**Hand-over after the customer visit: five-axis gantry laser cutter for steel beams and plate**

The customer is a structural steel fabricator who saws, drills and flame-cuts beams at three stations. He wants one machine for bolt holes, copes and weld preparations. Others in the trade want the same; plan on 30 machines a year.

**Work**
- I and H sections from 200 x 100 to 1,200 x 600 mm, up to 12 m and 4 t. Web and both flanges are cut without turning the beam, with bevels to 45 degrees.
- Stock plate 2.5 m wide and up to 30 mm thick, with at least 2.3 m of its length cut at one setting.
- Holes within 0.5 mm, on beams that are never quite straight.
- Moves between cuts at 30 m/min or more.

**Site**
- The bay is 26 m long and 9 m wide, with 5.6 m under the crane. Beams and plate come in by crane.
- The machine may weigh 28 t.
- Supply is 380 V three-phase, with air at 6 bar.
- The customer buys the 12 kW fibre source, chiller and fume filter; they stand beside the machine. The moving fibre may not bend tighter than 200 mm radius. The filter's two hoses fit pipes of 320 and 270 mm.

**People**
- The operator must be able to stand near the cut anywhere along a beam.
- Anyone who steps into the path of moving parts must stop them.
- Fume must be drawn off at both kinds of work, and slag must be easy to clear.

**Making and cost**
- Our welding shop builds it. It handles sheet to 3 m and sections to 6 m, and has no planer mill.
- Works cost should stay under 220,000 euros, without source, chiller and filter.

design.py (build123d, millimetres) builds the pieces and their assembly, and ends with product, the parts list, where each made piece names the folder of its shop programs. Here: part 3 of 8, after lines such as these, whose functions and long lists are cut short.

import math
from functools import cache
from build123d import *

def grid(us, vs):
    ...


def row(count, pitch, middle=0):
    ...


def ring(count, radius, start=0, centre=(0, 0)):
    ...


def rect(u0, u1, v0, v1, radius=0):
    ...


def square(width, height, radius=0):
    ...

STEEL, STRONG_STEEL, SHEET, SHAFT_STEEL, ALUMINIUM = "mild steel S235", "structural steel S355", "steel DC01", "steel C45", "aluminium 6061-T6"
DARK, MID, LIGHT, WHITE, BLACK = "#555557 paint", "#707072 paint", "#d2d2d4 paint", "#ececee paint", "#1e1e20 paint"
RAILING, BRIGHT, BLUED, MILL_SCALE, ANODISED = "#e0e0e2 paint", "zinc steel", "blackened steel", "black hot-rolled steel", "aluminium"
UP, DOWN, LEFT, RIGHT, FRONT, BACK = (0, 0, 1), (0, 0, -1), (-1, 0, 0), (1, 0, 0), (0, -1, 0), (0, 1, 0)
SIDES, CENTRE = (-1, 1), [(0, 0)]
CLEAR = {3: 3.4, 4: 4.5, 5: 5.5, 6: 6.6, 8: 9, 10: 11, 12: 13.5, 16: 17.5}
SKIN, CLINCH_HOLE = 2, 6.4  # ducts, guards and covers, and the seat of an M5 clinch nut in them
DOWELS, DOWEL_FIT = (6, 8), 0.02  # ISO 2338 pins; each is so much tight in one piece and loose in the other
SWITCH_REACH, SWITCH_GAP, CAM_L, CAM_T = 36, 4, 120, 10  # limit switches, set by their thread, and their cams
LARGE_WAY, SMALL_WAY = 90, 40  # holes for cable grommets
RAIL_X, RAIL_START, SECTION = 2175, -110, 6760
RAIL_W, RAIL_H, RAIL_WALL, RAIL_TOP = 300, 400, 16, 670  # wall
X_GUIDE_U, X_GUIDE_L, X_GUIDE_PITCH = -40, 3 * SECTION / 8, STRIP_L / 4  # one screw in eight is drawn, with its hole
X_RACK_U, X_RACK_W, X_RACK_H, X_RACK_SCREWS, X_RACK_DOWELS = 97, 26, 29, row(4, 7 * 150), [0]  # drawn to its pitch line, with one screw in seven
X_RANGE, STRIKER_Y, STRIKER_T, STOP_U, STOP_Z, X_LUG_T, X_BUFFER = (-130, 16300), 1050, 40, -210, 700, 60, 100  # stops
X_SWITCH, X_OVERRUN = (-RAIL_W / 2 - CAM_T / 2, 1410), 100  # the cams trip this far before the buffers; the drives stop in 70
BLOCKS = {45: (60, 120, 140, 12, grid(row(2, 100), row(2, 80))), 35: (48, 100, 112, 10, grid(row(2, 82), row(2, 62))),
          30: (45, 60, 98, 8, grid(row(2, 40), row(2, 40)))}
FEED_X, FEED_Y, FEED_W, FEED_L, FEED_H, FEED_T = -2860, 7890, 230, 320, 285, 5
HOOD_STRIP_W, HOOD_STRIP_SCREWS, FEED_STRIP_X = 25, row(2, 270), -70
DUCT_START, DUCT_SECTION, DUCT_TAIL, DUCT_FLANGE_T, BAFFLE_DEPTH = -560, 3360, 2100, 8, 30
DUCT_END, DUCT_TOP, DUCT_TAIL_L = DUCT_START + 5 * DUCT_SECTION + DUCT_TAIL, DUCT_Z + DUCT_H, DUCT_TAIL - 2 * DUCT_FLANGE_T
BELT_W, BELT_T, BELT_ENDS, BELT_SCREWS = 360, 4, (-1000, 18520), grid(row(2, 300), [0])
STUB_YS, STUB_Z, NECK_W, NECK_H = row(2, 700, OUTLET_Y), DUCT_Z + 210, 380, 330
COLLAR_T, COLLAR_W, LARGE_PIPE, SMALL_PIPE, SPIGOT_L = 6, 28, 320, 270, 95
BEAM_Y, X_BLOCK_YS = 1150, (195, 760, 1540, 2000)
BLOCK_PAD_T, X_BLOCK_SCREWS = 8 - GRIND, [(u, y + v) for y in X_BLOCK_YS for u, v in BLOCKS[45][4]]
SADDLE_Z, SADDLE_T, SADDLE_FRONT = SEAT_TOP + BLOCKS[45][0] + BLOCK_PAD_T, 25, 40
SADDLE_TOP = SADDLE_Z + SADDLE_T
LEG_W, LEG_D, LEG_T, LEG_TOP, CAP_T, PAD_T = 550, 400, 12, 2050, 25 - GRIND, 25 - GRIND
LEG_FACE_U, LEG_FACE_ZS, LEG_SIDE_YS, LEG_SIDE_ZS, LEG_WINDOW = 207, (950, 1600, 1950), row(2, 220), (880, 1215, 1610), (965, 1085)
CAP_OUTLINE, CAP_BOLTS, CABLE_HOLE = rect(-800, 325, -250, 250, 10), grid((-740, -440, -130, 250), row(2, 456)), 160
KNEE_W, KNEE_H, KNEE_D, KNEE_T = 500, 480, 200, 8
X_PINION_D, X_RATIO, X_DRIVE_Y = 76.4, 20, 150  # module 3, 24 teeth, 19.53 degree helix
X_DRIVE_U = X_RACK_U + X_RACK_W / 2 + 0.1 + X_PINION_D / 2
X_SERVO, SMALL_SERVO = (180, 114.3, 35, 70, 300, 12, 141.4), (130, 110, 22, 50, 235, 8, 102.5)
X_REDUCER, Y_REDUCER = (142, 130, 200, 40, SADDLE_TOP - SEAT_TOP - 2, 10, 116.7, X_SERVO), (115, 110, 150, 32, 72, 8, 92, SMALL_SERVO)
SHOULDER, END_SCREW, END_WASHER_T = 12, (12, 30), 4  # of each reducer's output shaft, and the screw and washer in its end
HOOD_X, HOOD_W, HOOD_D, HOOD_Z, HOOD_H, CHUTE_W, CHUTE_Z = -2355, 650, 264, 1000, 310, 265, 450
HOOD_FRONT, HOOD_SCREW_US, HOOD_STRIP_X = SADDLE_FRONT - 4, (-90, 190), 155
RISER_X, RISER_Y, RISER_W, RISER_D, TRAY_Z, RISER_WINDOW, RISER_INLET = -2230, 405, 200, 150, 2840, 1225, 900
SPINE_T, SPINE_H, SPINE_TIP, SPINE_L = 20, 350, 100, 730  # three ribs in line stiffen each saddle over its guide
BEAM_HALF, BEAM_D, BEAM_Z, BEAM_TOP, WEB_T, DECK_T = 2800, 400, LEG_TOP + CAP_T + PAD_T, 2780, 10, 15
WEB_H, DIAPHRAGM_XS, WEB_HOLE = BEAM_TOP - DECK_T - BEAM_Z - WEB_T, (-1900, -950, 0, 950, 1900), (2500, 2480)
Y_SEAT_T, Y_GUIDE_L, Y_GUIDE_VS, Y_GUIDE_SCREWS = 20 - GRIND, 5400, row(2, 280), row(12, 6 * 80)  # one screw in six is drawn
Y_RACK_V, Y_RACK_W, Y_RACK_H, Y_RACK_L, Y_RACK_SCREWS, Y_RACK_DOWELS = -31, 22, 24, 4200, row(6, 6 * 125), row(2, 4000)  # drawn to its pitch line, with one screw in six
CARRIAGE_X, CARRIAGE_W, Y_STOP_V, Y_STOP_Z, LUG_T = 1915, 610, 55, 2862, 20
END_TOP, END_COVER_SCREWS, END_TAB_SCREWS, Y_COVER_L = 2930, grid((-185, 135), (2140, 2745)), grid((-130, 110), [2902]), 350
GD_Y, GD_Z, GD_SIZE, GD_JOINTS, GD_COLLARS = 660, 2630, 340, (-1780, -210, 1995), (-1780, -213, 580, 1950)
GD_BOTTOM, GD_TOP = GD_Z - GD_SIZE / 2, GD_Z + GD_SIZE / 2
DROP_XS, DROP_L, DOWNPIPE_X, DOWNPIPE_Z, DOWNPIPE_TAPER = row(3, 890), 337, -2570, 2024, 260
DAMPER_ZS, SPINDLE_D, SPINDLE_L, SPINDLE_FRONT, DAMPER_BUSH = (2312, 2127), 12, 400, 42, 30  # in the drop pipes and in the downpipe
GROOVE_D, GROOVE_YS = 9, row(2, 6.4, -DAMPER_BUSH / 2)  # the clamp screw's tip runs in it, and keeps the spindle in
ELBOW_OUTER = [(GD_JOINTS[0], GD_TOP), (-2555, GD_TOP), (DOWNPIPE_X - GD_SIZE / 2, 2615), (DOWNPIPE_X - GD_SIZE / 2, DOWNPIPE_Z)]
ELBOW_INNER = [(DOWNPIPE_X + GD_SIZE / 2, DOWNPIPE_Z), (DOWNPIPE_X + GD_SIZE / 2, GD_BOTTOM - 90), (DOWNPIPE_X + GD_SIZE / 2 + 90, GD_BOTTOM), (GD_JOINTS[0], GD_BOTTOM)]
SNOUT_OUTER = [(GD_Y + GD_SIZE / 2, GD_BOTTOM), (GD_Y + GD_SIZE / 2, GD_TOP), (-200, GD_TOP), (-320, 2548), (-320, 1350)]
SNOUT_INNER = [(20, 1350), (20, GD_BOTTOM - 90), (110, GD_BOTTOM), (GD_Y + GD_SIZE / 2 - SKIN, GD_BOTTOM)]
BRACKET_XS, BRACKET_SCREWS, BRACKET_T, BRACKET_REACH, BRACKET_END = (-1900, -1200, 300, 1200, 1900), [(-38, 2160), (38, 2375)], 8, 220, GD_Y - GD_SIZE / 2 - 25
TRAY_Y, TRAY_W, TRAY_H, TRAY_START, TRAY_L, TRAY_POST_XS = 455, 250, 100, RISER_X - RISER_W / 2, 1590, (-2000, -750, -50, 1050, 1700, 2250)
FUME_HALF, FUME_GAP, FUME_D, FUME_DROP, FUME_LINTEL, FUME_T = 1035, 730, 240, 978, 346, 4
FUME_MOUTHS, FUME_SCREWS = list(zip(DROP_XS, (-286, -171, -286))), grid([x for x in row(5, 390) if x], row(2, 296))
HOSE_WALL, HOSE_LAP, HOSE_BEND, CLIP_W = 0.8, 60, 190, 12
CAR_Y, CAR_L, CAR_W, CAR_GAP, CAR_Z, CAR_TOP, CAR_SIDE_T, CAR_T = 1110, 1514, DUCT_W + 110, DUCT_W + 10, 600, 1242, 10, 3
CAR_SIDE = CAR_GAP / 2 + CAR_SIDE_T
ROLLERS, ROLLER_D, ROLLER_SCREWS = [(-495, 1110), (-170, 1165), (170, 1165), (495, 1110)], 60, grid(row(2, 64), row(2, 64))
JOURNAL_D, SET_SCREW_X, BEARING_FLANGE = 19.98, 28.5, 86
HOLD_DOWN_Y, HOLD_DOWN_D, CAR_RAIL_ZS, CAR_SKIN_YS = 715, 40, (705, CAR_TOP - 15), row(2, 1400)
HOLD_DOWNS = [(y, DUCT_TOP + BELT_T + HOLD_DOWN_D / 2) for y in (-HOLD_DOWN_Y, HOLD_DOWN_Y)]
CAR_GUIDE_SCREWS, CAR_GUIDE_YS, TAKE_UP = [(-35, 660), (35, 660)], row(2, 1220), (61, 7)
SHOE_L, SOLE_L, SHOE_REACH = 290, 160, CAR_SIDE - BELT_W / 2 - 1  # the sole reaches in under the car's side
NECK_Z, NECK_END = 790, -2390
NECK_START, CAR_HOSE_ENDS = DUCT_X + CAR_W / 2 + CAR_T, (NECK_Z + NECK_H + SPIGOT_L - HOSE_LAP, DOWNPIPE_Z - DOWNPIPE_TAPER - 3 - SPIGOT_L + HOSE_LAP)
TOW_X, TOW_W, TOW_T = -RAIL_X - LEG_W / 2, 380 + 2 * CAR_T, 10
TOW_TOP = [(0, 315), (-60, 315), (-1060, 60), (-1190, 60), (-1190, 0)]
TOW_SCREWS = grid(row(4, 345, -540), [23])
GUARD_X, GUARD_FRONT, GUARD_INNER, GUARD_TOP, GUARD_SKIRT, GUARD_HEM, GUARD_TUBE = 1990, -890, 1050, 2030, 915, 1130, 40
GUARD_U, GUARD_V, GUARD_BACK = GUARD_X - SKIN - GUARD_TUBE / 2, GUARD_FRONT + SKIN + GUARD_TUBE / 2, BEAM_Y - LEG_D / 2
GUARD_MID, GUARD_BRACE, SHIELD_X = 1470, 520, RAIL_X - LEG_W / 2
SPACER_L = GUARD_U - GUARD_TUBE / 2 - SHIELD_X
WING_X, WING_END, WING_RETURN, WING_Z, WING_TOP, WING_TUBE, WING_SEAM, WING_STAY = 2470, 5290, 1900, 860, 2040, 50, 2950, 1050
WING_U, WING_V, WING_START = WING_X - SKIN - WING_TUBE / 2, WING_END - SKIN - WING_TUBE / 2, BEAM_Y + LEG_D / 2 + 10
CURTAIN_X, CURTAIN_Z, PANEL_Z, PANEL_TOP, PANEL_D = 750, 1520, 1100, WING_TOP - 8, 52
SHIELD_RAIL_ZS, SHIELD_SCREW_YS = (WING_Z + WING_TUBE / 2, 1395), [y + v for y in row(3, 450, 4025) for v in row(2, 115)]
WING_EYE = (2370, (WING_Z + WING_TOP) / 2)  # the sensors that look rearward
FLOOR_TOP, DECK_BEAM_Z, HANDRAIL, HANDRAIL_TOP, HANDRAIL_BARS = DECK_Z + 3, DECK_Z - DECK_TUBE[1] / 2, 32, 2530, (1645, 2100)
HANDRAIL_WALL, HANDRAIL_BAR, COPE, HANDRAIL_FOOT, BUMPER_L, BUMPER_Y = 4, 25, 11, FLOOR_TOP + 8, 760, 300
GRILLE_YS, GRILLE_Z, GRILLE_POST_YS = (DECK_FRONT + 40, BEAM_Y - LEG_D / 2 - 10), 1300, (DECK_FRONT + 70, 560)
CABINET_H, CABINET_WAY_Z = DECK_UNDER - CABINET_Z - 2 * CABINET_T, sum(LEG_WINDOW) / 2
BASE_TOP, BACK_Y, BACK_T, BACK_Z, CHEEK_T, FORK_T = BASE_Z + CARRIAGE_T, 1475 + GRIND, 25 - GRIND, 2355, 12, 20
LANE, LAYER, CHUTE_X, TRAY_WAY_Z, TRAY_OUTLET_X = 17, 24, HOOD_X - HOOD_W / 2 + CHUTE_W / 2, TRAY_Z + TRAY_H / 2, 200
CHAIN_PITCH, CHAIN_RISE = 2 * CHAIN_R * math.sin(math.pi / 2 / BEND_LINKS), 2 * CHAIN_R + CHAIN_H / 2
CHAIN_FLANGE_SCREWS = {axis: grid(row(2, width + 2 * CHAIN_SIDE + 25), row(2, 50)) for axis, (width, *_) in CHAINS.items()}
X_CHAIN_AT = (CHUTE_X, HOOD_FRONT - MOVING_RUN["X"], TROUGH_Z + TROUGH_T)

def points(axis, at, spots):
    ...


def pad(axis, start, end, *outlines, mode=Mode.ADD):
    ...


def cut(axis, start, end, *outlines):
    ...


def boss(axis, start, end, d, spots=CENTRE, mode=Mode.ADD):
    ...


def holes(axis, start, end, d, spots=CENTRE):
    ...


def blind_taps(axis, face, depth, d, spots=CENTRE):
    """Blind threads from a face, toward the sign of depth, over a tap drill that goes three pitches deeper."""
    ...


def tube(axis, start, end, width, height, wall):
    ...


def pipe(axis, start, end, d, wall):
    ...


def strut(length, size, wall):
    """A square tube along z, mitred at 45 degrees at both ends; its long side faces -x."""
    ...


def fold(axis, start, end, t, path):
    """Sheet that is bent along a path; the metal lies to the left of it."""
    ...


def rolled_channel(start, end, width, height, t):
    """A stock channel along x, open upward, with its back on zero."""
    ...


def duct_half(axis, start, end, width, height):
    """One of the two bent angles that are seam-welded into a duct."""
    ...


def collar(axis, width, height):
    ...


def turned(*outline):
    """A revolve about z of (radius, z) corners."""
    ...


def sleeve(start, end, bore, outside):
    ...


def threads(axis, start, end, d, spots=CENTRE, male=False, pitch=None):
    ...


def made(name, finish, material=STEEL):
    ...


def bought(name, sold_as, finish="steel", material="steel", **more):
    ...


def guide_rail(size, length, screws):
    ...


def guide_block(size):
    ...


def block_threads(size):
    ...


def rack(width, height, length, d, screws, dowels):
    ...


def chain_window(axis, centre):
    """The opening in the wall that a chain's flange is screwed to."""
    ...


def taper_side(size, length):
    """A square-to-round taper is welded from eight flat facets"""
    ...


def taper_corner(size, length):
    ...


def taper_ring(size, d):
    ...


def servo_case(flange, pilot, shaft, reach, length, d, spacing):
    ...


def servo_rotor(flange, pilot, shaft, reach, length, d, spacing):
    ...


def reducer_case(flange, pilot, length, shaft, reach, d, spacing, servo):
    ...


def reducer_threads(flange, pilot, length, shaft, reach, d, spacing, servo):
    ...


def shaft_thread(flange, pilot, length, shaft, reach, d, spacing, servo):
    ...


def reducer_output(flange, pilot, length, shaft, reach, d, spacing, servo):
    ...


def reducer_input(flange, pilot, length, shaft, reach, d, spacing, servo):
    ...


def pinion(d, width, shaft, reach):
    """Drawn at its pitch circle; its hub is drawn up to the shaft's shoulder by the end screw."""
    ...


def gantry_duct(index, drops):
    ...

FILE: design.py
def hood_hose(mouth_z):
    """From a drop pipe down, and round into a mouth of the hood. Its bend runs straight from one turn of the wire to the next"""
    z, folds = BEAM_Z - FUME_T + mouth_z, 8
    bend = ring(4 * folds, HOSE_BEND / math.cos(math.pi / 4 / folds), 180 + 45 / folds, (GD_Y + HOSE_BEND, z + HOSE_BEND))[:folds]
    path = points("x", 0, [(GD_Y, GD_BOTTOM - DROP_L + HOSE_LAP), *bend, (BEAM_Y - FUME_D / 2 - SPIGOT_L + HOSE_LAP, z)])
    with BuildLine() as line:
        Polyline(*path)
    with BuildSketch(Plane(path[0], z_dir=DOWN)) as section:
        Circle(SMALL_PIPE / 2 + HOSE_WALL)
        Circle(SMALL_PIPE / 2, mode=Mode.SUBTRACT)
    sweep(section.sketch, line.wire(), transition=Transition.RIGHT)


def hose_clip(pipe_d):
    outside = pipe_d / 2 + 2 * HOSE_WALL
    sleeve(-CLIP_W / 2, CLIP_W / 2, pipe_d + 2 * HOSE_WALL, 2 * outside)
    pad("z", -CLIP_W / 2, CLIP_W / 2, rect(-12, 12, outside - 0.7, outside + 9))


def fume_cheek():
    pad("y", 0, SKIN, [(-FUME_HALF, 0), (-FUME_HALF, -FUME_DROP), (-FUME_GAP, -FUME_DROP), (-FUME_GAP, -FUME_LINTEL),
                       (FUME_GAP, -FUME_LINTEL), (FUME_GAP, -FUME_DROP), (FUME_HALF, -FUME_DROP), (FUME_HALF, 0)])


def car_side():
    pad("x", -CAR_SIDE_T / 2, CAR_SIDE_T / 2, rect(-CAR_L / 2, CAR_L / 2, CAR_Z - 10, CAR_TOP))
    holes("x", -CAR_SIDE_T, CAR_SIDE_T, ROLLER_D + 4, ROLLERS)
    holes("x", -CAR_SIDE_T, CAR_SIDE_T, 10, [(y + v, z + w) for y, z in ROLLERS for v, w in ROLLER_SCREWS])
    holes("x", -CAR_SIDE_T, CAR_SIDE_T, CLEAR[8], HOLD_DOWNS)
    holes("x", -CAR_SIDE_T, CAR_SIDE_T, 8, [(y + v, z) for y in CAR_GUIDE_YS for v, z in CAR_GUIDE_SCREWS])


def belt_over(wheels):
    """The corners of a belt that runs in level, under or over each (y, z, radius, over), and out level."""
    normals = [math.pi / 2]
    for (y1, z1, r1, over1), (y2, z2, r2, over2) in zip(wheels, wheels[1:]):
        normals.append(math.atan2(z2 - z1, y2 - y1) + math.acos((over1 * r1 - over2 * r2) / math.hypot(y2 - y1, z2 - z1)))
    normals.append(math.pi / 2)
    faces = []
    for shift in (-BELT_T / 2, BELT_T / 2):
        corners = []
        for (y, z, r, over), a, b in zip(wheels, normals, normals[1:]):
            reach = (over * r + shift) / math.cos((a - b) / 2)
            corners.append((y + reach * math.cos((a + b) / 2), z + reach * math.sin((a + b) / 2), abs(over * r + shift)))
        faces.append([(-CAR_L / 2 - 40, corners[0][1])] + corners + [(CAR_L / 2 + 40, corners[-1][1])])
    return faces[0] + faces[1][::-1]


def guard_sheet(hand):
    fold("z", GUARD_SKIRT, GUARD_TOP, SKIN, [(hand * GUARD_INNER, GUARD_FRONT), (hand * GUARD_X, GUARD_FRONT), (hand * GUARD_X, GUARD_BACK)][::hand])
    cut("y", GUARD_FRONT, GUARD_FRONT + SKIN, rect(0, hand * (GUARD_X - 45), GUARD_SKIRT, GUARD_HEM))
    holes("y", GUARD_FRONT, GUARD_FRONT + SKIN, 26, [(hand * (GUARD_X - 60), GUARD_TOP - 75)])
    holes("x", hand * (GUARD_X - SKIN), hand * GUARD_X, 22, [(490, 1545)])


def guard_tube(axis, start, end):
    tube(axis, start, end, GUARD_TUBE, GUARD_TUBE, 2)


def wing_tube(axis, start, end):
    tube(axis, start, end, WING_TUBE, WING_TUBE, 3)


def coped_bar(axis, start, end):
    """A bar between two uprights, notched to fit round them."""
    pipe(axis, start + COPE, end - COPE, HANDRAIL_BAR, 3)
    holes("z", -HANDRAIL, HANDRAIL, HANDRAIL, [(at, 0) if axis == "x" else (0, at) for at in (start, end)])


def lugged_box(width, depth, height, reach):
    """A cabinet device on the wall x = 0, with a lug above and below."""
    pad("x", 0, 3, square(width, 2 * reach + 20, 4))
    pad("x", 3, depth, square(width, height, 4))
    pad("x", depth, depth + 14, square(0.5 * width, 0.7 * height))  # keyed plugs
    holes("x", 0, 3, CLEAR[5], [(0, -reach), (0, reach)])


@bought("X block", "linear guide HGR45 with HGW45CA blocks", grams=2800, threads=block_threads(45))
def make_x_block():
    with BuildPart() as part:
        guide_block(45)
    return part.part


@made("Saddle", DARK)
def make_saddle():
    with BuildPart() as part:
        pad("z", -SADDLE_T / 2, SADDLE_T / 2, [(-130, SADDLE_FRONT), (235, SADDLE_FRONT), (235, 860), (290, 920), (290, 1380), (130, 1600), (130, 2090, 20), (-130, 2090, 20), (-130, 1600), (-290, 1380), (-290, 920), (-130, 700)])
        holes("z", -SADDLE_T, SADDLE_T, CLEAR[12], [(X_GUIDE_U + u, y) for u, y in X_BLOCK_SCREWS])
        holes("z", -SADDLE_T, SADDLE_T, X_REDUCER[1] + 1, [(X_DRIVE_U, X_DRIVE_Y)])  # play to set the mesh
        holes("z", -SADDLE_T, SADDLE_T, 10, grid(row(2, X_REDUCER[6], X_DRIVE_U), row(2, X_REDUCER[6], X_DRIVE_Y)))
        holes("z", -SADDLE_T, SADDLE_T, 18, [X_SWITCH])
        blind_taps("y", SADDLE_FRONT, 16, 8, grid(HOOD_SCREW_US, [0]))
    return part.part

@made("Block pad", DARK)
def make_block_pad():
    # The ground face that the four blocks bolt to
    with BuildPart() as part:
        width = BLOCKS[45][1]
        pad("y", X_BLOCK_YS[0] - 80, X_BLOCK_YS[-1] + 80, rect(-width / 2, width / 2, -BLOCK_PAD_T, 0))
        holes("z", -BLOCK_PAD_T, 0, CLEAR[12], X_BLOCK_SCREWS)
    return part.part


@made("Striker", DARK)
def make_striker():
    with BuildPart() as part:
        pad("z", RAIL_TOP + 4 - SADDLE_Z, 0, square(80, STRIKER_T))
    return part.part


@made("Leg tube", LIGHT)
def make_leg_tube():
    with BuildPart() as part:
        tube("z", SADDLE_TOP, LEG_TOP, LEG_W, LEG_D, LEG_T)
        holes("x", 0, LEG_W, LARGE_WAY, [(0, CABINET_WAY_Z)])
        holes("y", -LEG_D, LEG_D, 10, grid((-LEG_FACE_U, LEG_FACE_U), LEG_FACE_ZS))
        holes("x", -LEG_W, LEG_W, 12, grid(LEG_SIDE_YS, LEG_SIDE_ZS))
    return part.part


@made("Leg rib", LIGHT)
def make_leg_rib():
    # Ties the two saddle ribs together through the leg, and is welded into its foot before it is stood on the saddle
    with BuildPart() as part:
        pad("x", -SPINE_T / 2, SPINE_T / 2, rect(LEG_T - LEG_D / 2, LEG_D / 2 - LEG_T, 0, SPINE_H))
    return part.part


@made("Saddle rib", BLACK)
def make_saddle_rib():
    # Painted like the spatter shields that it stands among
    with BuildPart() as part:
        pad("x", -SPINE_T / 2, SPINE_T / 2, [(0, 0), (SPINE_L, 0), (SPINE_L, SPINE_TIP), (0, SPINE_H)])
    return part.part


@made("Leg cap", LIGHT)
def make_leg_cap():
    with BuildPart() as part:
        pad("z", -CAP_T / 2, CAP_T / 2, CAP_OUTLINE)
        holes("z", -CAP_T, CAP_T, 16, CAP_BOLTS)
        holes("z", -CAP_T, CAP_T, CABLE_HOLE)
    return part.part


@made("Knee web", LIGHT)
def make_knee_web():
    with BuildPart() as part:
        pad("y", -KNEE_T / 2, KNEE_T / 2, [(0, 0), (-KNEE_W, 0), (0, -KNEE_H)])
    return part.part


@made("Knee flange", LIGHT)
def make_knee_flange():
    with BuildPart() as part:
        pad("y", 0, KNEE_T, rect(-KNEE_D / 2, KNEE_D / 2, 0, math.hypot(KNEE_W, KNEE_H)))
    return part.part


@made("Cable riser", LIGHT)
def make_cable_riser():
    with BuildPart() as part:
        tube("z", SADDLE_TOP, TRAY_Z, RISER_W, RISER_D, 3)
        holes("y", -RISER_D, 0, SMALL_WAY, [(0, RISER_WINDOW)])
        holes("x", -RISER_W, 0, LARGE_WAY, [(0, RISER_INLET)])
    return part.part


@bought("X reducer", "planetary reducer 142, 20:1, IP65", "#3c4046 paint", grams=13000, threads=reducer_threads(*X_REDUCER))
def make_x_reducer():
    with BuildPart() as part:
        reducer_case(*X_REDUCER)
    return part.part


@bought("X reducer output", "planetary reducer 142, 20:1, IP65", grams=2500, threads=shaft_thread(*X_REDUCER))
def make_x_reducer_output():
    with BuildPart() as part:
        reducer_output(*X_REDUCER)
    return part.part


@bought("X reducer input", "planetary reducer 142, 20:1, IP65", grams=1500)
def make_x_reducer_input():
    with BuildPart() as part:
        reducer_input(*X_REDUCER)
    return part.part


@bought("X pinion", "helical rack and pinion set, module 3, 24 teeth", grams=1300)
def make_x_pinion():
    with BuildPart() as part:
        pinion(X_PINION_D, X_RACK_H, *X_REDUCER[3:5])
    return part.part


@bought("End washer", "extra large washer ISO 7094, 13.5 x 44 x 4", BRIGHT, grams=43)
def make_end_washer():
    with BuildPart() as part:
        sleeve(-END_WASHER_T, 0, CLEAR[END_SCREW[0]], 44)
    return part.part


@made("Pinion guard", DARK)
def make_pinion_guard():
    with BuildPart() as part:
        rolled_channel(RAIL_TOP + 8 - SADDLE_Z, 0, 170, 100, 3)
    return part.part


@bought("X servo", "AC servo motor 400 V 4.4 kW, 14 N m, 3000 rpm, 24 V brake of 16 N m, absolute encoder", BLACK, "aluminium", grams=19000)
def make_x_servo():
    with BuildPart() as part:
        servo_case(*X_SERVO)
    return part.part


@bought("X servo rotor", "AC servo motor 400 V 4.4 kW, 14 N m, 3000 rpm, 24 V brake of 16 N m, absolute encoder", grams=6000)
def make_x_servo_rotor():
    with BuildPart() as part:
        servo_rotor(*X_SERVO)
    return part.part


@made("Motor hood", LIGHT, SHEET)
def make_motor_hood():
    with BuildPart() as part:
        fold("x", -HOOD_W / 2, HOOD_W / 2, SKIN, [(HOOD_D, HOOD_H), (0, HOOD_H), (0, 0)])
        holes("y", 0, SKIN, 14, grid(row(8, 33, 142), row(5, 33, 178)))
        holes("y", 0, SKIN, CLEAR[5], [(HOOD_STRIP_X + u, HOOD_STRIP_W / 2) for u in HOOD_STRIP_SCREWS])
    return part.part


@made("Hood strip", DARK)
def make_hood_strip():
    # Takes the screws of the motor hood's front, and those of the feed box's hood.
    with BuildPart() as part:
        pad("x", FEED_T - FEED_L / 2, FEED_L / 2 - FEED_T, rect(0, 6, -HOOD_STRIP_W / 2, HOOD_STRIP_W / 2))
        holes("y", 0, 6, 5, grid(HOOD_STRIP_SCREWS, [0]))
    return part.part


@made("Motor hood wall", LIGHT, SHEET)
def make_motor_hood_wall():
    with BuildPart() as part:
        fold("z", 0, HOOD_H - SKIN, SKIN, [(HOOD_W / 2, 2 * SKIN), (HOOD_W / 2, HOOD_D), (-HOOD_W / 2, HOOD_D), (-HOOD_W / 2, 2 * SKIN)])
        holes("y", 0, HOOD_D, SMALL_WAY, [(RISER_X - HOOD_X, RISER_WINDOW - HOOD_Z)])
    return part.part


@made("Chute front", LIGHT, SHEET)
def make_chute_front():
    # The X chain ends in this chute.
    with BuildPart() as part:
        fold("z", CHUTE_Z, HOOD_Z, SKIN, [(0, HOOD_D - SKIN), (0, 0), (CHUTE_W, 0)])
        cut("y", 0, SKIN, rect(110, CHUTE_W, CHUTE_Z, 690), chain_window("X", (CHUTE_W / 2, X_CHAIN_AT[2] + CHAIN_RISE)))
        holes("y", 0, SKIN, CLINCH_HOLE, [(CHUTE_W / 2 + u, X_CHAIN_AT[2] + CHAIN_RISE + w) for u, w in CHAIN_FLANGE_SCREWS["X"]])
    return part.part


@made("Chute back", LIGHT, SHEET)
def make_chute_back():
    with BuildPart() as part:
        fold("z", CHUTE_Z, HOOD_Z, SKIN, [(CHUTE_W, SKIN), (CHUTE_W, HOOD_D), (0, HOOD_D)])
        cut("y", HOOD_D - SKIN, HOOD_D, rect(25, CHUTE_W - 25, CHUTE_Z, 690))
        holes("y", HOOD_D - SKIN, HOOD_D, LARGE_WAY, [(CHUTE_W / 2, RISER_INLET)])
    return part.part


@made("Gear guard", DARK)
def make_gear_guard():
    with BuildPart() as part:
        pad("y", 0, SADDLE_FRONT - HOOD_FRONT, rect(HOOD_X - HOOD_W / 2 + CHUTE_W + RAIL_X, HOOD_X + HOOD_W / 2 + RAIL_X, SADDLE_Z, HOOD_Z))
        holes("y", 0, 4, CLEAR[8], [(-u, SADDLE_Z + SADDLE_T / 2) for u in HOOD_SCREW_US])
    return part.part


@made("Beam floor", LIGHT)
def make_beam_floor():
    with BuildPart() as part:
        pad("z", -WEB_T / 2, WEB_T / 2, rect(0, BEAM_HALF, -BEAM_D / 2 - 5, BEAM_D / 2 + 5))
        holes("z", -WEB_T, WEB_T, CABLE_HOLE, [(RAIL_X, 0)])
        holes("z", -WEB_T, WEB_T, 8, [spot for spot in FUME_SCREWS if spot[0] > 0])
    return part.part


@made("Beam web", LIGHT)
def make_beam_web():
    with BuildPart() as part:
        pad("y", -WEB_T / 2, WEB_T / 2, rect(0, BEAM_HALF, BEAM_Z + WEB_T, BEAM_TOP - DECK_T))
        holes("y", -WEB_T, WEB_T, LARGE_WAY, [WEB_HOLE])
        holes("y", -WEB_T, WEB_T, 10, [(x + u, z) for x in BRACKET_XS if x > 0 for u, z in BRACKET_SCREWS])
    return part.part


@made("Beam diaphragm", LIGHT)
def make_beam_diaphragm():
    with BuildPart() as part:
        pad("x", -4, 4, rect(WEB_T - BEAM_D / 2, BEAM_D / 2 - WEB_T, 0, WEB_H))
        cut("x", -4, 4, rect(-110, 110, 110, WEB_H - 110, 60))
    return part.part


@made("Beam deck", DARK)
def make_beam_deck():
    with BuildPart() as part:
        pad("z", -DECK_T, 0, rect(0, BEAM_HALF, -BEAM_D / 2 - 5, BEAM_D / 2 + 5))
    return part.part


@made("Beam pad", LIGHT)
def make_beam_pad():
    with BuildPart() as part:
        pad("z", -PAD_T / 2, PAD_T / 2, CAP_OUTLINE)
        holes("z", -PAD_T, PAD_T, CLEAR[16], CAP_BOLTS)
        holes("z", -PAD_T, PAD_T, CABLE_HOLE)
    return part.part


@made("Beam end plate", WHITE)
def make_beam_end_plate():
    with BuildPart() as part:
        pad("x", -WEB_T / 2, WEB_T / 2, rect(-BEAM_D / 2 - 15, 300, BEAM_Z, END_TOP, 5))
        cut("x", -WEB_T, WEB_T, rect(-140, 100, 2200, 2680, 40))  # hand hole
        holes("x", -WEB_T, WEB_T, 8, END_COVER_SCREWS)
        holes("x", -WEB_T, WEB_T, CLEAR[5], END_TAB_SCREWS)
    return part.part


@made("Beam end rib", WHITE)
def make_beam_end_rib():
    with BuildPart() as part:
        pad("y", -4, 4, [(0, 0), (40, 0), (0, 95)])
    return part.part


@made("Beam end cover", WHITE)
def make_beam_end_cover():
    with BuildPart() as part:
        pad("x", -3, 3, rect(-245, 165, BEAM_Z + 5, BEAM_TOP + 8, 6))
        holes("x", -3, 3, CLEAR[8], END_COVER_SCREWS)
    return part.part


@made("Y cover", BLACK, SHEET)
def make_y_cover():
    with BuildPart() as part:
        bend = 1.5 * SKIN
        fold("x", bend - Y_COVER_L / 2, Y_COVER_L / 2 - bend, SKIN, [(290, 2600), (290, END_TOP - 2), (-205, END_TOP - 2), (-205, BEAM_TOP + 3)])
        fold("y", bend - 205, 290 - bend, SKIN, [(Y_COVER_L / 2, END_TOP - 45), (Y_COVER_L / 2, END_TOP - 2), (-Y_COVER_L / 2, END_TOP - 2), (-Y_COVER_L / 2, END_TOP - 45)])
        holes("x", -Y_COVER_L, Y_COVER_L, CLINCH_HOLE, END_TAB_SCREWS)
    return part.part


@bought("Clinch nut", "CLINCH M5")
def make_clinch_nut():
    with BuildPart() as part:
        turned((2.5, -0.9), (CLINCH_HOLE / 2, -0.9), (CLINCH_HOLE / 2, 0), (4.35, 0), (4.35, 2), (2.5, 2))
    return part.part


@made("Y guide seat", DARK)
def make_y_guide_seat():
    with BuildPart() as part:
        pad("x", -BEAM_HALF + 50, BEAM_HALF - 50, rect(-35, 35, 0, Y_SEAT_T))
        holes("z", 0, Y_SEAT_T, 8, grid(Y_GUIDE_SCREWS, [0]))
    return part.part


@made("Y rack seat", DARK)
def make_y_rack_seat():
    with BuildPart() as part:
        pad("x", -Y_RACK_L / 2, Y_RACK_L / 2, rect(-17.5, 17.5, 0, Y_SEAT_T))
        holes("z", 0, Y_SEAT_T, 6, grid(Y_RACK_SCREWS, [0]))
        holes("z", 0, Y_SEAT_T, 8 - DOWEL_FIT, grid(Y_RACK_DOWELS, [0]))
    return part.part


@made("Y stop lug", LIGHT)
def make_y_stop_lug():
    with BuildPart() as part:
        pad("x", -LUG_T / 2, LUG_T / 2, rect(-35, 35, BEAM_TOP - Y_STOP_Z, 28))
        holes("x", -LUG_T, LUG_T, 10)
    return part.part


@made("Y limit cam", DARK)
def make_y_limit_cam():
    with BuildPart() as part:
        pad("y", -CAM_T / 2, CAM_T / 2, rect(-CAM_L / 2, CAM_L / 2, BEAM_TOP, BASE_TOP - SWITCH_REACH - SWITCH_GAP))
    return part.part


@bought("Y guide", "linear guide HGR35 with HGW35CA blocks", grams=34000)
def make_y_guide():
    with BuildPart() as part:
        guide_rail(35, Y_GUIDE_L, Y_GUIDE_SCREWS)
    return part.part


@bought("Y rack", "helical rack and pinion set, module 2, 30 teeth", grams=17000)
def make_y_rack():
    with BuildPart() as part:
        rack(Y_RACK_W, Y_RACK_H, Y_RACK_L, 6, Y_RACK_SCREWS, Y_RACK_DOWELS)
    return part.part


@made("Gantry duct floor left", LIGHT, SHEET)
def make_gantry_duct_floor_left():
    with BuildPart() as part:
        gantry_duct(0, DROP_XS[:1])
    return part.part


@made("Gantry duct roof", LIGHT, SHEET)
def make_gantry_duct_roof():
    with BuildPart() as part:
        duct_half("x", 0, (GD_JOINTS[2] - GD_JOINTS[0]) / 2, GD_SIZE, GD_SIZE)
    return part.part


@made("Gantry duct floor right", LIGHT, SHEET)
def make_gantry_duct_floor_right():
    with BuildPart() as part:
        gantry_duct(1, DROP_XS[1:])
    return part.part


@made("Gantry duct collar", LIGHT)
def make_gantry_duct_collar():
    with BuildPart() as part:
        collar("x", GD_SIZE, GD_SIZE)
    return part.part


@made("Drop pipe", LIGHT, SHEET)
def make_drop_pipe():
    with BuildPart() as part:
        pipe("z", -DROP_L, 0, SMALL_PIPE, 3)
        holes("y", -SMALL_PIPE, SMALL_PIPE, SPINDLE_D + 0.2, [(0, DAMPER_ZS[0] - GD_BOTTOM)])
    return part.part


@made("Drop ring", LIGHT)
def make_drop_ring():
    with BuildPart() as part:
        boss("z", 0, COLLAR_T, SMALL_PIPE + 2 * COLLAR_W)
        holes("z", 0, COLLAR_T, SMALL_PIPE + 0.4)
    return part.part


@made("Damper spindle", LIGHT)
def make_damper_spindle():
    with BuildPart() as part:
        for start, end, d in zip((-SPINDLE_FRONT, *GROOVE_YS), (*GROOVE_YS, SPINDLE_L - SPINDLE_FRONT), (SPINDLE_D, GROOVE_D, SPINDLE_D)):
            boss("y", start, end, d)
        holes("z", -SPINDLE_D, SPINDLE_D, 5.5, [(0, 6 - SPINDLE_FRONT)])  # in line with the blade; the clamp screw's key turns it here
    return part.part


@made("Damper blade", LIGHT, SHEET)
def make_damper_blade():
    with BuildPart() as part:
        boss("x", SPINDLE_D / 2, SPINDLE_D / 2 + SKIN, SMALL_PIPE - 15)
    return part.part


@made("Damper bush", LIGHT)
def make_damper_bush():
    # Its screw bears on the spindle, and keeps the draught as it is set.
    with BuildPart() as part:
        pad("y", -DAMPER_BUSH, 0, square(DAMPER_BUSH, DAMPER_BUSH))
        holes("y", -DAMPER_BUSH, 0, SPINDLE_D + 0.2)
        holes("z", 0, DAMPER_BUSH, 6, [(0, -DAMPER_BUSH / 2)])
    return part.part


@made("Damper lever", WHITE)
def make_damper_lever():
    with BuildPart() as part:
        pad("y", -SPINDLE_FRONT - 6, -SPINDLE_FRONT, rect(-170, 15, -15, 15, 10))
    return part.part


@bought("Outer hose", "PU fume hose 275, flame-retardant", "clear", "TPU", grams=900, flexible=True)
def make_outer_hose():
    with BuildPart() as part:
        hood_hose(FUME_MOUTHS[0][1])
    return part.part


@bought("Middle hose", "PU fume hose 275, flame-retardant, short", "clear", "TPU", grams=750, flexible=True)
def make_middle_hose():
    with BuildPart() as part:
        hood_hose(FUME_MOUTHS[1][1])
    return part.part


@bought("Car hose", "PU fume hose 325, flame-retardant", "clear", "TPU", grams=1000, flexible=True)
def make_car_hose():
    with BuildPart() as part:
        sleeve(*CAR_HOSE_ENDS, LARGE_PIPE, LARGE_PIPE + 2 * HOSE_WALL)
    return part.part


@bought("Small hose clip", "worm-drive hose clip 260 to 280", "stainless steel", "stainless steel", grams=75, flexible=True)
def make_small_hose_clip():
    with BuildPart() as part:
        hose_clip(SMALL_PIPE)
    return part.part


@bought("Large hose clip", "worm-drive hose clip 310 to 330", "stainless steel", "stainless steel", grams=85, flexible=True)
def make_large_hose_clip():
    with BuildPart() as part:
        hose_clip(LARGE_PIPE)
    return part.part


@made("Elbow cheek", LIGHT, SHEET)
def make_elbow_cheek():
    with BuildPart() as part:
        pad("y", 0, SKIN, ELBOW_OUTER + ELBOW_INNER)
        holes("y", 0, SKIN, SPINDLE_D + 0.2, [(DOWNPIPE_X, DAMPER_ZS[1])])
    return part.part


@made("Elbow back", LIGHT, SHEET)
def make_elbow_back():
    with BuildPart() as part:
        fold("y", SKIN - GD_SIZE / 2, GD_SIZE / 2 - SKIN, SKIN, ELBOW_OUTER)
    return part.part


@made("Elbow throat", LIGHT, SHEET)
def make_elbow_throat():
    with BuildPart() as part:
        fold("y", SKIN - GD_SIZE / 2, GD_SIZE / 2 - SKIN, SKIN, ELBOW_INNER)
    return part.part


@made("Large taper side", LIGHT, SHEET)
def make_large_taper_side():
    with BuildPart() as part:
        taper_side(GD_SIZE, DOWNPIPE_TAPER)
    return part.part


@made("Large taper corner", LIGHT, SHEET)
def make_large_taper_corner():
    with BuildPart() as part:
        taper_corner(GD_SIZE, DOWNPIPE_TAPER)
    return part.part


@made("Large taper ring", LIGHT, SHEET)
def make_large_taper_ring():
    with BuildPart() as part:
        taper_ring(GD_SIZE, LARGE_PIPE)
    return part.part


@made("Snout inner cheek", LIGHT, SHEET)
def make_snout_inner_cheek():
    with BuildPart() as part:
        pad("x", 0, SKIN, SNOUT_OUTER + SNOUT_INNER[:-1])
        cut("x", 0, SKIN, rect(GD_Y - 155, GD_Y + 155, GD_Z - 155, GD_Z + 155, 10))
    return part.part


@made("Snout outer cheek", LIGHT, SHEET)
def make_snout_outer_cheek():
    with BuildPart() as part:
        pad("x", 0, SKIN, SNOUT_OUTER + SNOUT_INNER[:-1])
    return part.part


@made("Snout back", LIGHT, SHEET)
def make_snout_back():
    with BuildPart() as part:
        fold("x", SKIN, GD_SIZE - SKIN, SKIN, SNOUT_OUTER)
    return part.part


@made("Snout throat", LIGHT, SHEET)
def make_snout_throat():
    with BuildPart() as part:
        fold("x", SKIN, GD_SIZE - SKIN, SKIN, SNOUT_INNER)
    return part.part


@made("Snout grille", LIGHT, SHEET)
def make_snout_grille():
    # Throttles this side inlet to a fifth, so that the hood keeps the draught
    with BuildPart() as part:
        pad("z", -SKIN, 0, square(GD_SIZE, GD_SIZE, 4))
        cut("z", -SKIN, 0, *[rect(-130, 130, y - 5, y + 5) for y in row(8, 35)])
    return part.part


@made("Snout strap", LIGHT)
def make_snout_strap():
    with BuildPart() as part:
        inside, outside = GD_SIZE / 2 + 0.2, GD_SIZE / 2 + COLLAR_W
        pad("y", 0, COLLAR_T, [(-outside, -inside), (-inside, -inside), (-inside, GD_SIZE / 2), (inside, GD_SIZE / 2), (inside, -inside), (outside, -inside), (outside, outside, 4), (-outside, outside, 4)])
    return part.part


@made("Bracket arm", LIGHT)
def make_bracket_arm():
    with BuildPart() as part:
        wing_tube("y", BRACKET_END, BEAM_Y - BEAM_D / 2 - BRACKET_T)
    return part.part


@made("Bracket cap", LIGHT, SHEET)
def make_bracket_cap():
    with BuildPart() as part:
        pad("y", -3, 0, square(WING_TUBE, WING_TUBE, 6))
    return part.part


@made("Bracket strut", LIGHT)
def make_bracket_strut():
    with BuildPart() as part:
        strut(BRACKET_REACH * math.sqrt(2), GUARD_TUBE, 2)
    return part.part


@made("Bracket plate", MID)
def make_bracket_plate():
    with BuildPart() as part:
        pad("y", -BRACKET_T / 2, BRACKET_T / 2, rect(-55, 55, 2125, GD_BOTTOM + 15, 4))
        holes("y", -BRACKET_T, BRACKET_T, CLEAR[10], BRACKET_SCREWS)
    return part.part


@made("Tray post", MID)
def make_tray_post():
    with BuildPart() as part:
        tube("y", TRAY_Y - TRAY_W / 2, GD_Y + GD_SIZE / 2, 100, TRAY_Z - GD_TOP, 2)
    return part.part


@made("Top tray", WHITE, SHEET)
def make_top_tray():
    # Three like lengths: the hole in the floor of the first lies over the riser, and that in the wall of the second feeds the Y chain.
    with BuildPart() as part:
        rolled_channel(0, TRAY_L, TRAY_W, TRAY_H, SKIN)
        holes("z", 0, SKIN, LARGE_WAY, [(RISER_X - TRAY_START, RISER_Y - TRAY_Y)])
        holes("y", 0, TRAY_W, LARGE_WAY, [(TRAY_OUTLET_X - TRAY_START - TRAY_L, TRAY_H / 2)])
    return part.part


@made("Tray lid", WHITE, SHEET)
def make_tray_lid():
    # Its wide end covers the lines on their way into the Y chain.
    with BuildPart() as part:
        fold("y", -TRAY_W / 2, TRAY_W / 2, SKIN, [(2630, TRAY_H + SKIN), (-2 * SKIN, TRAY_H + SKIN), (-2 * SKIN, 0)])
        pad("z", TRAY_H, TRAY_H + SKIN, rect(2270, 2630, 0, 385))
    return part.part


@made("Fume hood top", LIGHT)
def make_fume_hood_top():
    with BuildPart() as part:
        pad("z", 0, FUME_T, square(2 * FUME_HALF + 40, FUME_D + 100, 6))
        holes("z", 0, FUME_T, CLEAR[8], FUME_SCREWS)
    return part.part


@made("Fume hood front", LIGHT, SHEET)
def make_fume_hood_front():
    with BuildPart() as part:
        fume_cheek()
        holes("y", 0, SKIN, SMALL_PIPE - 6, FUME_MOUTHS)
    return part.part


@made("Fume hood back", LIGHT, SHEET)
def make_fume_hood_back():
    # Its slots face the cut from both sides and from above, and are as open as the three hoses
    with BuildPart() as part:
        fume_cheek()
        cut("y", 0, SKIN, *[rect(side * x - 20, side * x + 20, 70 - FUME_DROP, -FUME_LINTEL, 10) for side in SIDES for x in row(2, 100, FUME_GAP + 110)])
        cut("y", 0, SKIN, *[rect(x - 150, x + 150, z - 18, z + 18, 10) for x, z in grid(row(4, 350), row(2, 80, 100 - FUME_LINTEL))])
    return part.part


@made("Fume hood side", LIGHT, SHEET)
def make_fume_hood_side():
    # Its foot closes the leg from below.
    with BuildPart() as part:
        fold("y", SKIN - FUME_D / 2, FUME_D / 2 - SKIN, SKIN, [(FUME_GAP + SKIN, -FUME_DROP), (FUME_HALF, -FUME_DROP), (FUME_HALF, 0)])
    return part.part


@made("Fume hood arch", LIGHT, SHEET)
def make_fume_hood_arch():
    with BuildPart() as part:
        fold("y", SKIN - FUME_D / 2, FUME_D / 2 - SKIN, SKIN, [(-FUME_GAP, -FUME_DROP), (-FUME_GAP, -FUME_LINTEL), (FUME_GAP, -FUME_LINTEL), (FUME_GAP, -FUME_DROP)])
    return part.part


@made("Car outer side", LIGHT)
def make_car_outer_side():
    with BuildPart() as part:
        car_side()
    return part.part


@made("Car inner side", LIGHT)
def make_car_inner_side():
    with BuildPart() as part:
        car_side()
        cut("x", -CAR_SIDE_T, CAR_SIDE_T, rect(-500, 300, NECK_Z, 1040, 20))
    return part.part


@made("Car roof", WHITE, SHEET)
def make_car_roof():
    with BuildPart() as part:
        pad("z", 0, CAR_T, square(CAR_W, CAR_L + 2 * CAR_T))
    return part.part


@made("Car end", WHITE, SHEET)
def make_car_end():
    with BuildPart() as part:
        pad("y", -CAR_T / 2, CAR_T / 2, rect(-CAR_W / 2, CAR_W / 2, CAR_Z, CAR_TOP))
    return part.part


@made("Car rail", WHITE)
def make_car_rail():
    with BuildPart() as part:
        pad("y", -CAR_L / 2, CAR_L / 2, square(CAR_W / 2 - CAR_SIDE, 30))
        for side in SIDES:
            blind_taps("x", side * (CAR_W / 2 - CAR_SIDE) / 2, -14.5 * side, 6, grid(CAR_SKIN_YS, [0]))
    return part.part


@made("Car rib", WHITE)
def make_car_rib():
    with BuildPart() as part:
        pad("z", CAR_RAIL_ZS[0] + 15, CAR_RAIL_ZS[1] - 15, square(CAR_W / 2 - CAR_SIDE, 25))
    return part.part


@bought("Hold down axle", "conveyor roller 40 x 398 with guide collars, sealed bearings, axle tapped M8", grams=480, threads=[thread for side in SIDES for thread in threads("x", side * CAR_GAP / 2, side * (CAR_GAP / 2 - 28), 8)])
def make_hold_down_axle():
    with BuildPart() as part:
        boss("x", -CAR_GAP / 2, CAR_GAP / 2, 14)
        for side in SIDES:
            boss("x", side * (CAR_GAP / 2 - 20), side * (CAR_GAP / 2 - 10), 30)
            holes("x", side * CAR_GAP / 2, side * (CAR_GAP / 2 - 28), 8)
    return part.part


@bought("Hold down roller", "conveyor roller 40 x 398 with guide collars, sealed bearings, axle tapped M8", BRIGHT, grams=650)
def make_hold_down_roller():
    # Its collars lay the belt back on the middle of the duct
    with BuildPart() as part:
        boss("x", 6 - CAR_GAP / 2, CAR_GAP / 2 - 6, HOLD_DOWN_D)
        for side in SIDES:
            boss("x", side * (BELT_W / 2 + 0.1), side * (BELT_W / 2 + 4), HOLD_DOWN_D + 6)
        holes("x", -CAR_GAP, CAR_GAP, 14.06)
        holes("x", 9.9 - CAR_GAP / 2, CAR_GAP / 2 - 9.9, HOLD_DOWN_D - 3)
    return part.part


@bought("Roller", "conveyor roller 60 x 402, steel tube, fixed journals 20", BRIGHT, grams=3200)
def make_roller():
    with BuildPart() as part:
        end, body = CAR_SIDE + 33, CAR_GAP / 2 - 4
        half = [(9, end), (JOURNAL_D / 2, end - 1), (JOURNAL_D / 2, CAR_SIDE + 6), (14, CAR_SIDE + 6), (14, body), (ROLLER_D / 2 - 1, body), (ROLLER_D / 2, body - 1)]
        turned((0, end), *half, *[(r, -z) for r, z in half[::-1]], (0, -end))
    return part.part


@bought("Flange bearing", "flange bearing unit UCF204", "#2f7a5a paint", "cast iron", grams=450)
def make_flange_bearing():
    with BuildPart() as part:
        pad("x", 0, 12, square(BEARING_FLANGE, BEARING_FLANGE, 10))
        boss("x", 12, 24, 60)
        holes("x", 0, 26, 32.06)
        holes("x", 10, 22, 40.06)
        holes("x", 0, 12, 12, ROLLER_SCREWS)
    return part.part


@bought("Flange bearing insert", "flange bearing unit UCF204", grams=150, threads=threads("z", 16, 10, 6, [(SET_SCREW_X, 0)]))
def make_flange_bearing_insert():
    with BuildPart() as part:
        boss("x", 6, 33, 32)
        boss("x", 10.05, 21.95, 40)
        holes("x", 6, 33, 20)
        holes("z", 0, 16, 6, [(SET_SCREW_X, 0)])
    return part.part


@bought("Set screw", "ISO4026 M6x6")
def make_set_screw():
    with BuildPart() as part:
        turned((0, -6), (2, -6), (3, -5), (3, 0), (0, 0))
        cut("z", -2, 0, ring(6, math.sqrt(3)))
    return part.part


@made("Take up block", WHITE)
def make_take_up_block():
    # Its screw shifts the roller's bearing, to make the belt track.
    with BuildPart() as part:
        pad("z", -30, 30, rect(-20, 0, -10, 10))
        holes("y", -10, 10, 8, [(-TAKE_UP[1], 0)])
    return part.part


@made("Car guide", "white plastic", "acetal (POM)")
def make_car_guide():
    # Four of these wear shoes glide on the duct's edges beside the belt. Their screws take 4 N m and thread locker, as acetal creeps.
    with BuildPart() as part:
        top = CAR_Z - 10
        heel = lambda half: [(-half, top), (-half, DUCT_TOP + 4), (8 - half, DUCT_TOP), (half - 8, DUCT_TOP), (half, DUCT_TOP + 4), (half, top)]
        pad("x", -14, 0, heel(SHOE_L / 2) + [(55, top, 12), (55, 686), (-55, 686), (-55, top, 12)])
        pad("x", 0, SHOE_REACH, heel(SOLE_L / 2))
        holes("x", -14, 0, CLEAR[8], CAR_GUIDE_SCREWS)
    return part.part


@bought("Car skirt", "felt sealing angle 42 x 45", "#a08a6c felt", "felt", grams=220)
def make_car_skirt():
    # Seals on the duct's edge, between the shoes.
    with BuildPart() as part:
        pad("x", -8, 0, rect(-540, 540, CAR_Z - 10, DUCT_TOP + 45))
        for start, end, half in ((-8, 0, SHOE_L / 2), (0, SHOE_REACH, SOLE_L / 2)):
            pad("x", start, end, rect(CAR_GUIDE_YS[0] + half, CAR_GUIDE_YS[1] - half, DUCT_TOP, CAR_Z - 10))
    return part.part


@made("Car skin", WHITE, SHEET)
def make_car_skin():
    with BuildPart() as part:
        pad("x", 0, CAR_T, rect(-CAR_L / 2 - CAR_T, CAR_L / 2 + CAR_T, CAR_RAIL_ZS[0] - 15, CAR_TOP))
        cut("x", 0, CAR_T, rect(GD_Y - CAR_Y - 175, GD_Y - CAR_Y + 175, NECK_Z + 15, NECK_Z + NECK_H - 15, 10))
        holes("x", 0, CAR_T, CLEAR[6], grid(CAR_SKIN_YS, CAR_RAIL_ZS))
    return part.part

@made("Neck", LIGHT, SHEET)
def make_neck():
    with BuildPart() as part:
        fold("x", 0, NECK_END - NECK_START, SKIN, [(NECK_W / 2, 0), (NECK_W / 2, NECK_H), (-NECK_W / 2, NECK_H), (-NECK_W / 2, 0)])
        holes("z", NECK_H / 2, NECK_H, LARGE_PIPE - 6, [(DOWNPIPE_X - NECK_START, 0)])
    return part.part


@made("Neck floor", LIGHT, SHEET)
def make_neck_floor():
    with BuildPart() as part:
        fold("y", SKIN - NECK_W / 2, NECK_W / 2 - SKIN, SKIN, [(0, 0), (NECK_END - NECK_START, 0), (NECK_END - NECK_START, NECK_H - 2 * SKIN)])
    return part.part


@made("Tow arm cheek", LIGHT, SHEET)
def make_tow_arm_cheek():
    with BuildPart() as part:
        pad("y", -CAR_T / 2, CAR_T / 2, [(0, 0)] + TOW_TOP)
        holes("y", -CAR_T, CAR_T, CLEAR[5], TOW_SCREWS)
    return part.part


@made("Tow arm top", LIGHT, SHEET)
def make_tow_arm_top():
    with BuildPart() as part:
        fold("y", CAR_T - TOW_W / 2, TOW_W / 2 - CAR_T, CAR_T, TOW_TOP)
    return part.part


@made("Tow arm floor", LIGHT)
def make_tow_arm_floor():
    with BuildPart() as part:
        rolled_channel(TOW_SCREWS[0][0] - 25, 0, TOW_W - 2 * CAR_T, 40, CAR_T)
        holes("y", -TOW_W, TOW_W, CLINCH_HOLE, TOW_SCREWS)
    return part.part


@made("Tow arm root", LIGHT)
def make_tow_arm_root():
    with BuildPart() as part:
        pad("x", -TOW_T, 0, rect(CAR_Y - BEAM_Y - TOW_W / 2 - 8, CAR_Y - BEAM_Y + TOW_W / 2 + 8, LEG_SIDE_ZS[1] - 25, LEG_SIDE_ZS[2] + 25, 5))
        holes("x", -TOW_T, 0, CLEAR[12], grid(LEG_SIDE_YS, LEG_SIDE_ZS[1:]))
    return part.part


@bought("Belt front run", "duct sealing belt 360 x 4, two fabric plies", "#333335 rubber", "rubber NBR", grams=2400)
def make_belt_front_run():
    # One belt, drawn as its two lying runs and the loop that travels with the car
    with BuildPart() as part:
        pad("z", 0, BELT_T, rect(-BELT_W / 2, BELT_W / 2, BELT_ENDS[0], CAR_Y - HOLD_DOWN_Y))
        holes("z", 0, BELT_T, CLEAR[6], [(x, DUCT_START - 25) for x, _ in BELT_SCREWS])
    return part.part


@bought("Belt rear run", "duct sealing belt 360 x 4, two fabric plies", "#333335 rubber", "rubber NBR", grams=28000)
def make_belt_rear_run():
    with BuildPart() as part:
        pad("z", 0, BELT_T, rect(-BELT_W / 2, BELT_W / 2, CAR_Y + HOLD_DOWN_Y, BELT_ENDS[1]))
        holes("z", 0, BELT_T, CLEAR[6], [(x, DUCT_END + 25) for x, _ in BELT_SCREWS])
    return part.part


@bought("Belt loop", "duct sealing belt 360 x 4, two fabric plies", "#333335 rubber", "rubber NBR", grams=3700)
def make_belt_loop():
    with BuildPart() as part:
        under = [(y, z, (HOLD_DOWN_D + BELT_T) / 2 + 0.05, -1) for y, z in HOLD_DOWNS]
        pad("x", -BELT_W / 2, BELT_W / 2, belt_over(under[:1] + [(y, z, (ROLLER_D + BELT_T) / 2 + 0.05, 1) for y, z in ROLLERS] + under[1:]))
        cut("x", -BELT_W, BELT_W, rect(-CAR_L, CAR_L, DUCT_TOP - 1, DUCT_TOP + BELT_T + 0.5))  # the lying runs go on from here
    return part.part


@made("Front guard left", WHITE, SHEET)
def make_front_guard_left():
    with BuildPart() as part:
        guard_sheet(-1)
    return part.part


@made("Front guard right", WHITE, SHEET)
def make_front_guard_right():
    with BuildPart() as part:
        guard_sheet(1)
    return part.part


@made("Guard post", LIGHT)
def make_guard_post():
    with BuildPart() as part:
        guard_tube("z", GUARD_SKIRT, GUARD_TOP)
        holes("y", 0, GUARD_TUBE, CLEAR[10], grid([0], LEG_FACE_ZS[1:]))
        holes("y", -GUARD_TUBE, 0, 24, grid([0], LEG_FACE_ZS[1:]))  # the screws go in through these
    return part.part


@made("Guard inner post", LIGHT)
def make_guard_inner_post():
    with BuildPart() as part:
        guard_tube("z", GUARD_HEM, GUARD_TOP)
    return part.part


@made("Guard mid post", LIGHT)
def make_guard_mid_post():
    with BuildPart() as part:
        guard_tube("z", GUARD_MID + GUARD_TUBE / 2, GUARD_TOP - GUARD_TUBE)
    return part.part


@made("Guard side rail", LIGHT)
def make_guard_side_rail():
    with BuildPart() as part:
        guard_tube("y", GUARD_V + GUARD_TUBE / 2, GUARD_BACK - GUARD_TUBE)
    return part.part


@made("Guard front rail", LIGHT)
def make_guard_front_rail():
    with BuildPart() as part:
        guard_tube("x", GUARD_INNER + GUARD_TUBE, GUARD_U - GUARD_TUBE / 2)
    return part.part


@made("Guard brace", LIGHT)
def make_guard_brace():
    with BuildPart() as part:
        strut(GUARD_BRACE * math.sqrt(2), GUARD_TUBE, 2)
    return part.part


@made("Tube spacer", BLACK)
def make_tube_spacer():
    with BuildPart() as part:
        guard_tube("x", 0, SPACER_L)
    return part.part


@made("Front shield", BLACK, SHEET)
def make_front_shield():
    with BuildPart() as part:
        pad("x", -1.5, 1.5, rect(GUARD_V + 25, BEAM_Y + 190, 800, 1490, 5))
        holes("x", -3, 3, CLEAR[12], grid([BEAM_Y + v for v in LEG_SIDE_YS], LEG_SIDE_ZS[:2]))
    return part.part


@made("Wing root", LIGHT)
def make_wing_root():
    with BuildPart() as part:
        pad("y", -5, 5, rect(RAIL_X + LEG_FACE_U - 30, WING_X - SKIN, WING_Z, WING_TOP))
        holes("y", -5, 5, CLEAR[10], grid([RAIL_X + LEG_FACE_U], LEG_FACE_ZS))
    return part.part


@made("Wing rail", LIGHT)
def make_wing_rail():
    with BuildPart() as part:
        wing_tube("y", WING_START, WING_V - WING_TUBE / 2)
    return part.part


@made("Wing corner post", LIGHT)
def make_wing_corner_post():
    with BuildPart() as part:
        wing_tube("z", WING_Z, WING_TOP)
    return part.part


@made("Wing post", LIGHT)
def make_wing_post():
    with BuildPart() as part:
        wing_tube("z", WING_Z + WING_TUBE, WING_TOP - WING_TUBE)
    return part.part


@made("Wing stay", LIGHT)
def make_wing_stay():
    with BuildPart() as part:
        strut(WING_STAY * math.sqrt(2), GUARD_TUBE, 2)
    return part.part


@made("Wing end rail", LIGHT)
def make_wing_end_rail():
    with BuildPart() as part:
        wing_tube("x", WING_RETURN + WING_TUBE, WING_U - WING_TUBE / 2)
    return part.part


@made("Wing sheet", LIGHT, SHEET)
def make_wing_sheet():
    with BuildPart() as part:
        fold("z", (WING_Z - WING_TOP) / 2, (WING_TOP - WING_Z) / 2, SKIN, [(WING_X, WING_SEAM), (WING_X, WING_END), (WING_RETURN, WING_END)])
        holes("y", WING_END - SKIN, WING_END, 18, [(WING_EYE[0], 0)])
    return part.part


@made("Wing panel", LIGHT, SHEET)
def make_wing_panel():
    with BuildPart() as part:
        half = (PANEL_TOP - PANEL_Z) / 2
        fold("y", WING_START + 50, WING_SEAM, SKIN, [(0, -half), (PANEL_D, -half), (PANEL_D, half), (0, half)])
    return part.part


@made("Wing shield", BLACK, SHEET)
def make_wing_shield():
    with BuildPart() as part:
        pad("x", -1, 1, rect(WING_SEAM + SKIN, WING_V + WING_TUBE / 2, WING_Z, CURTAIN_Z + 25))
        holes("x", -1, 1, CLEAR[5], grid(SHIELD_SCREW_YS, SHIELD_RAIL_ZS))
    return part.part


@made("Shield rail", LIGHT)
def make_shield_rail():
    with BuildPart() as part:
        wing_tube("y", WING_SEAM - WING_TUBE, WING_V - WING_TUBE / 2)
        holes("x", -WING_TUBE, 0, 5, grid(SHIELD_SCREW_YS, [0]))
    return part.part


@made("Wing tie", LIGHT)
def make_wing_tie():
    with BuildPart() as part:
        wing_tube("x", WING_TUBE / 2 - WING_U, WING_U - WING_TUBE / 2)
    return part.part


@made("Curtain rail", LIGHT)
def make_curtain_rail():
    with BuildPart() as part:
        wing_tube("x", CURTAIN_X, WING_U - WING_TUBE / 2)
    return part.part


@made("Curtain post", LIGHT)
def make_curtain_post():
    with BuildPart() as part:
        wing_tube("z", CURTAIN_Z + WING_TUBE, WING_TOP - WING_TUBE)
    return part.part


@made("Curtain sheet", LIGHT, SHEET)
def make_curtain_sheet():
    # The middle stays open for the tallest profile
    with BuildPart() as part:
        pad("y", -SKIN / 2, SKIN / 2, rect(CURTAIN_X, WING_U - WING_TUBE / 2, CURTAIN_Z, WING_TOP))
    return part.part


@made("Platform screen", BLACK, SHEET)
def make_platform_screen():
    with BuildPart() as part:
        pad("x", 0, 3, rect(1480, WING_SEAM - 30, PANEL_TOP, 2560, 5))
    return part.part


@made("Wing lining", BLACK, SHEET)
def make_wing_lining():
    with BuildPart() as part:
        pad("x", -SKIN, 0, rect(WING_START + 100, 4075, 650, CURTAIN_Z - 5, 5))
        cut("x", -SKIN, 0, *[rect(WING_SEAM - WING_TUBE - 1, WING_SEAM + 1, z - WING_TUBE / 2 - 1, z + WING_TUBE / 2 + 1) for z in SHIELD_RAIL_ZS])  # for the shield's ties
    return part.part


@made("Platform grille", BLACK, SHEET)
def make_platform_grille():
    with BuildPart() as part:
        pad("x", 0, SKIN, rect(*GRILLE_YS, GRILLE_Z, LEG_TOP - 2, 5))
        cut("x", 0, SKIN, *[rect(y - 55, y + 55, z - 14, z + 14, 8) for y in row(2, 150, 760) for z in row(6, 65, 1800)])
    return part.part


@made("Grille rail", LIGHT)
def make_grille_rail():
    with BuildPart() as part:
        guard_tube("y", *GRILLE_YS)
    return part.part


@made("Platform root", LIGHT)
def make_platform_root():
    with BuildPart() as part:
        pad("x", 0, 15, rect(-180, 180, 830, 1660, 5))
        holes("x", 0, 15, CLEAR[12], grid(LEG_SIDE_YS, LEG_SIDE_ZS))
        cut("x", 0, 15, rect(-50, 50, *LEG_WINDOW, 15))
    return part.part
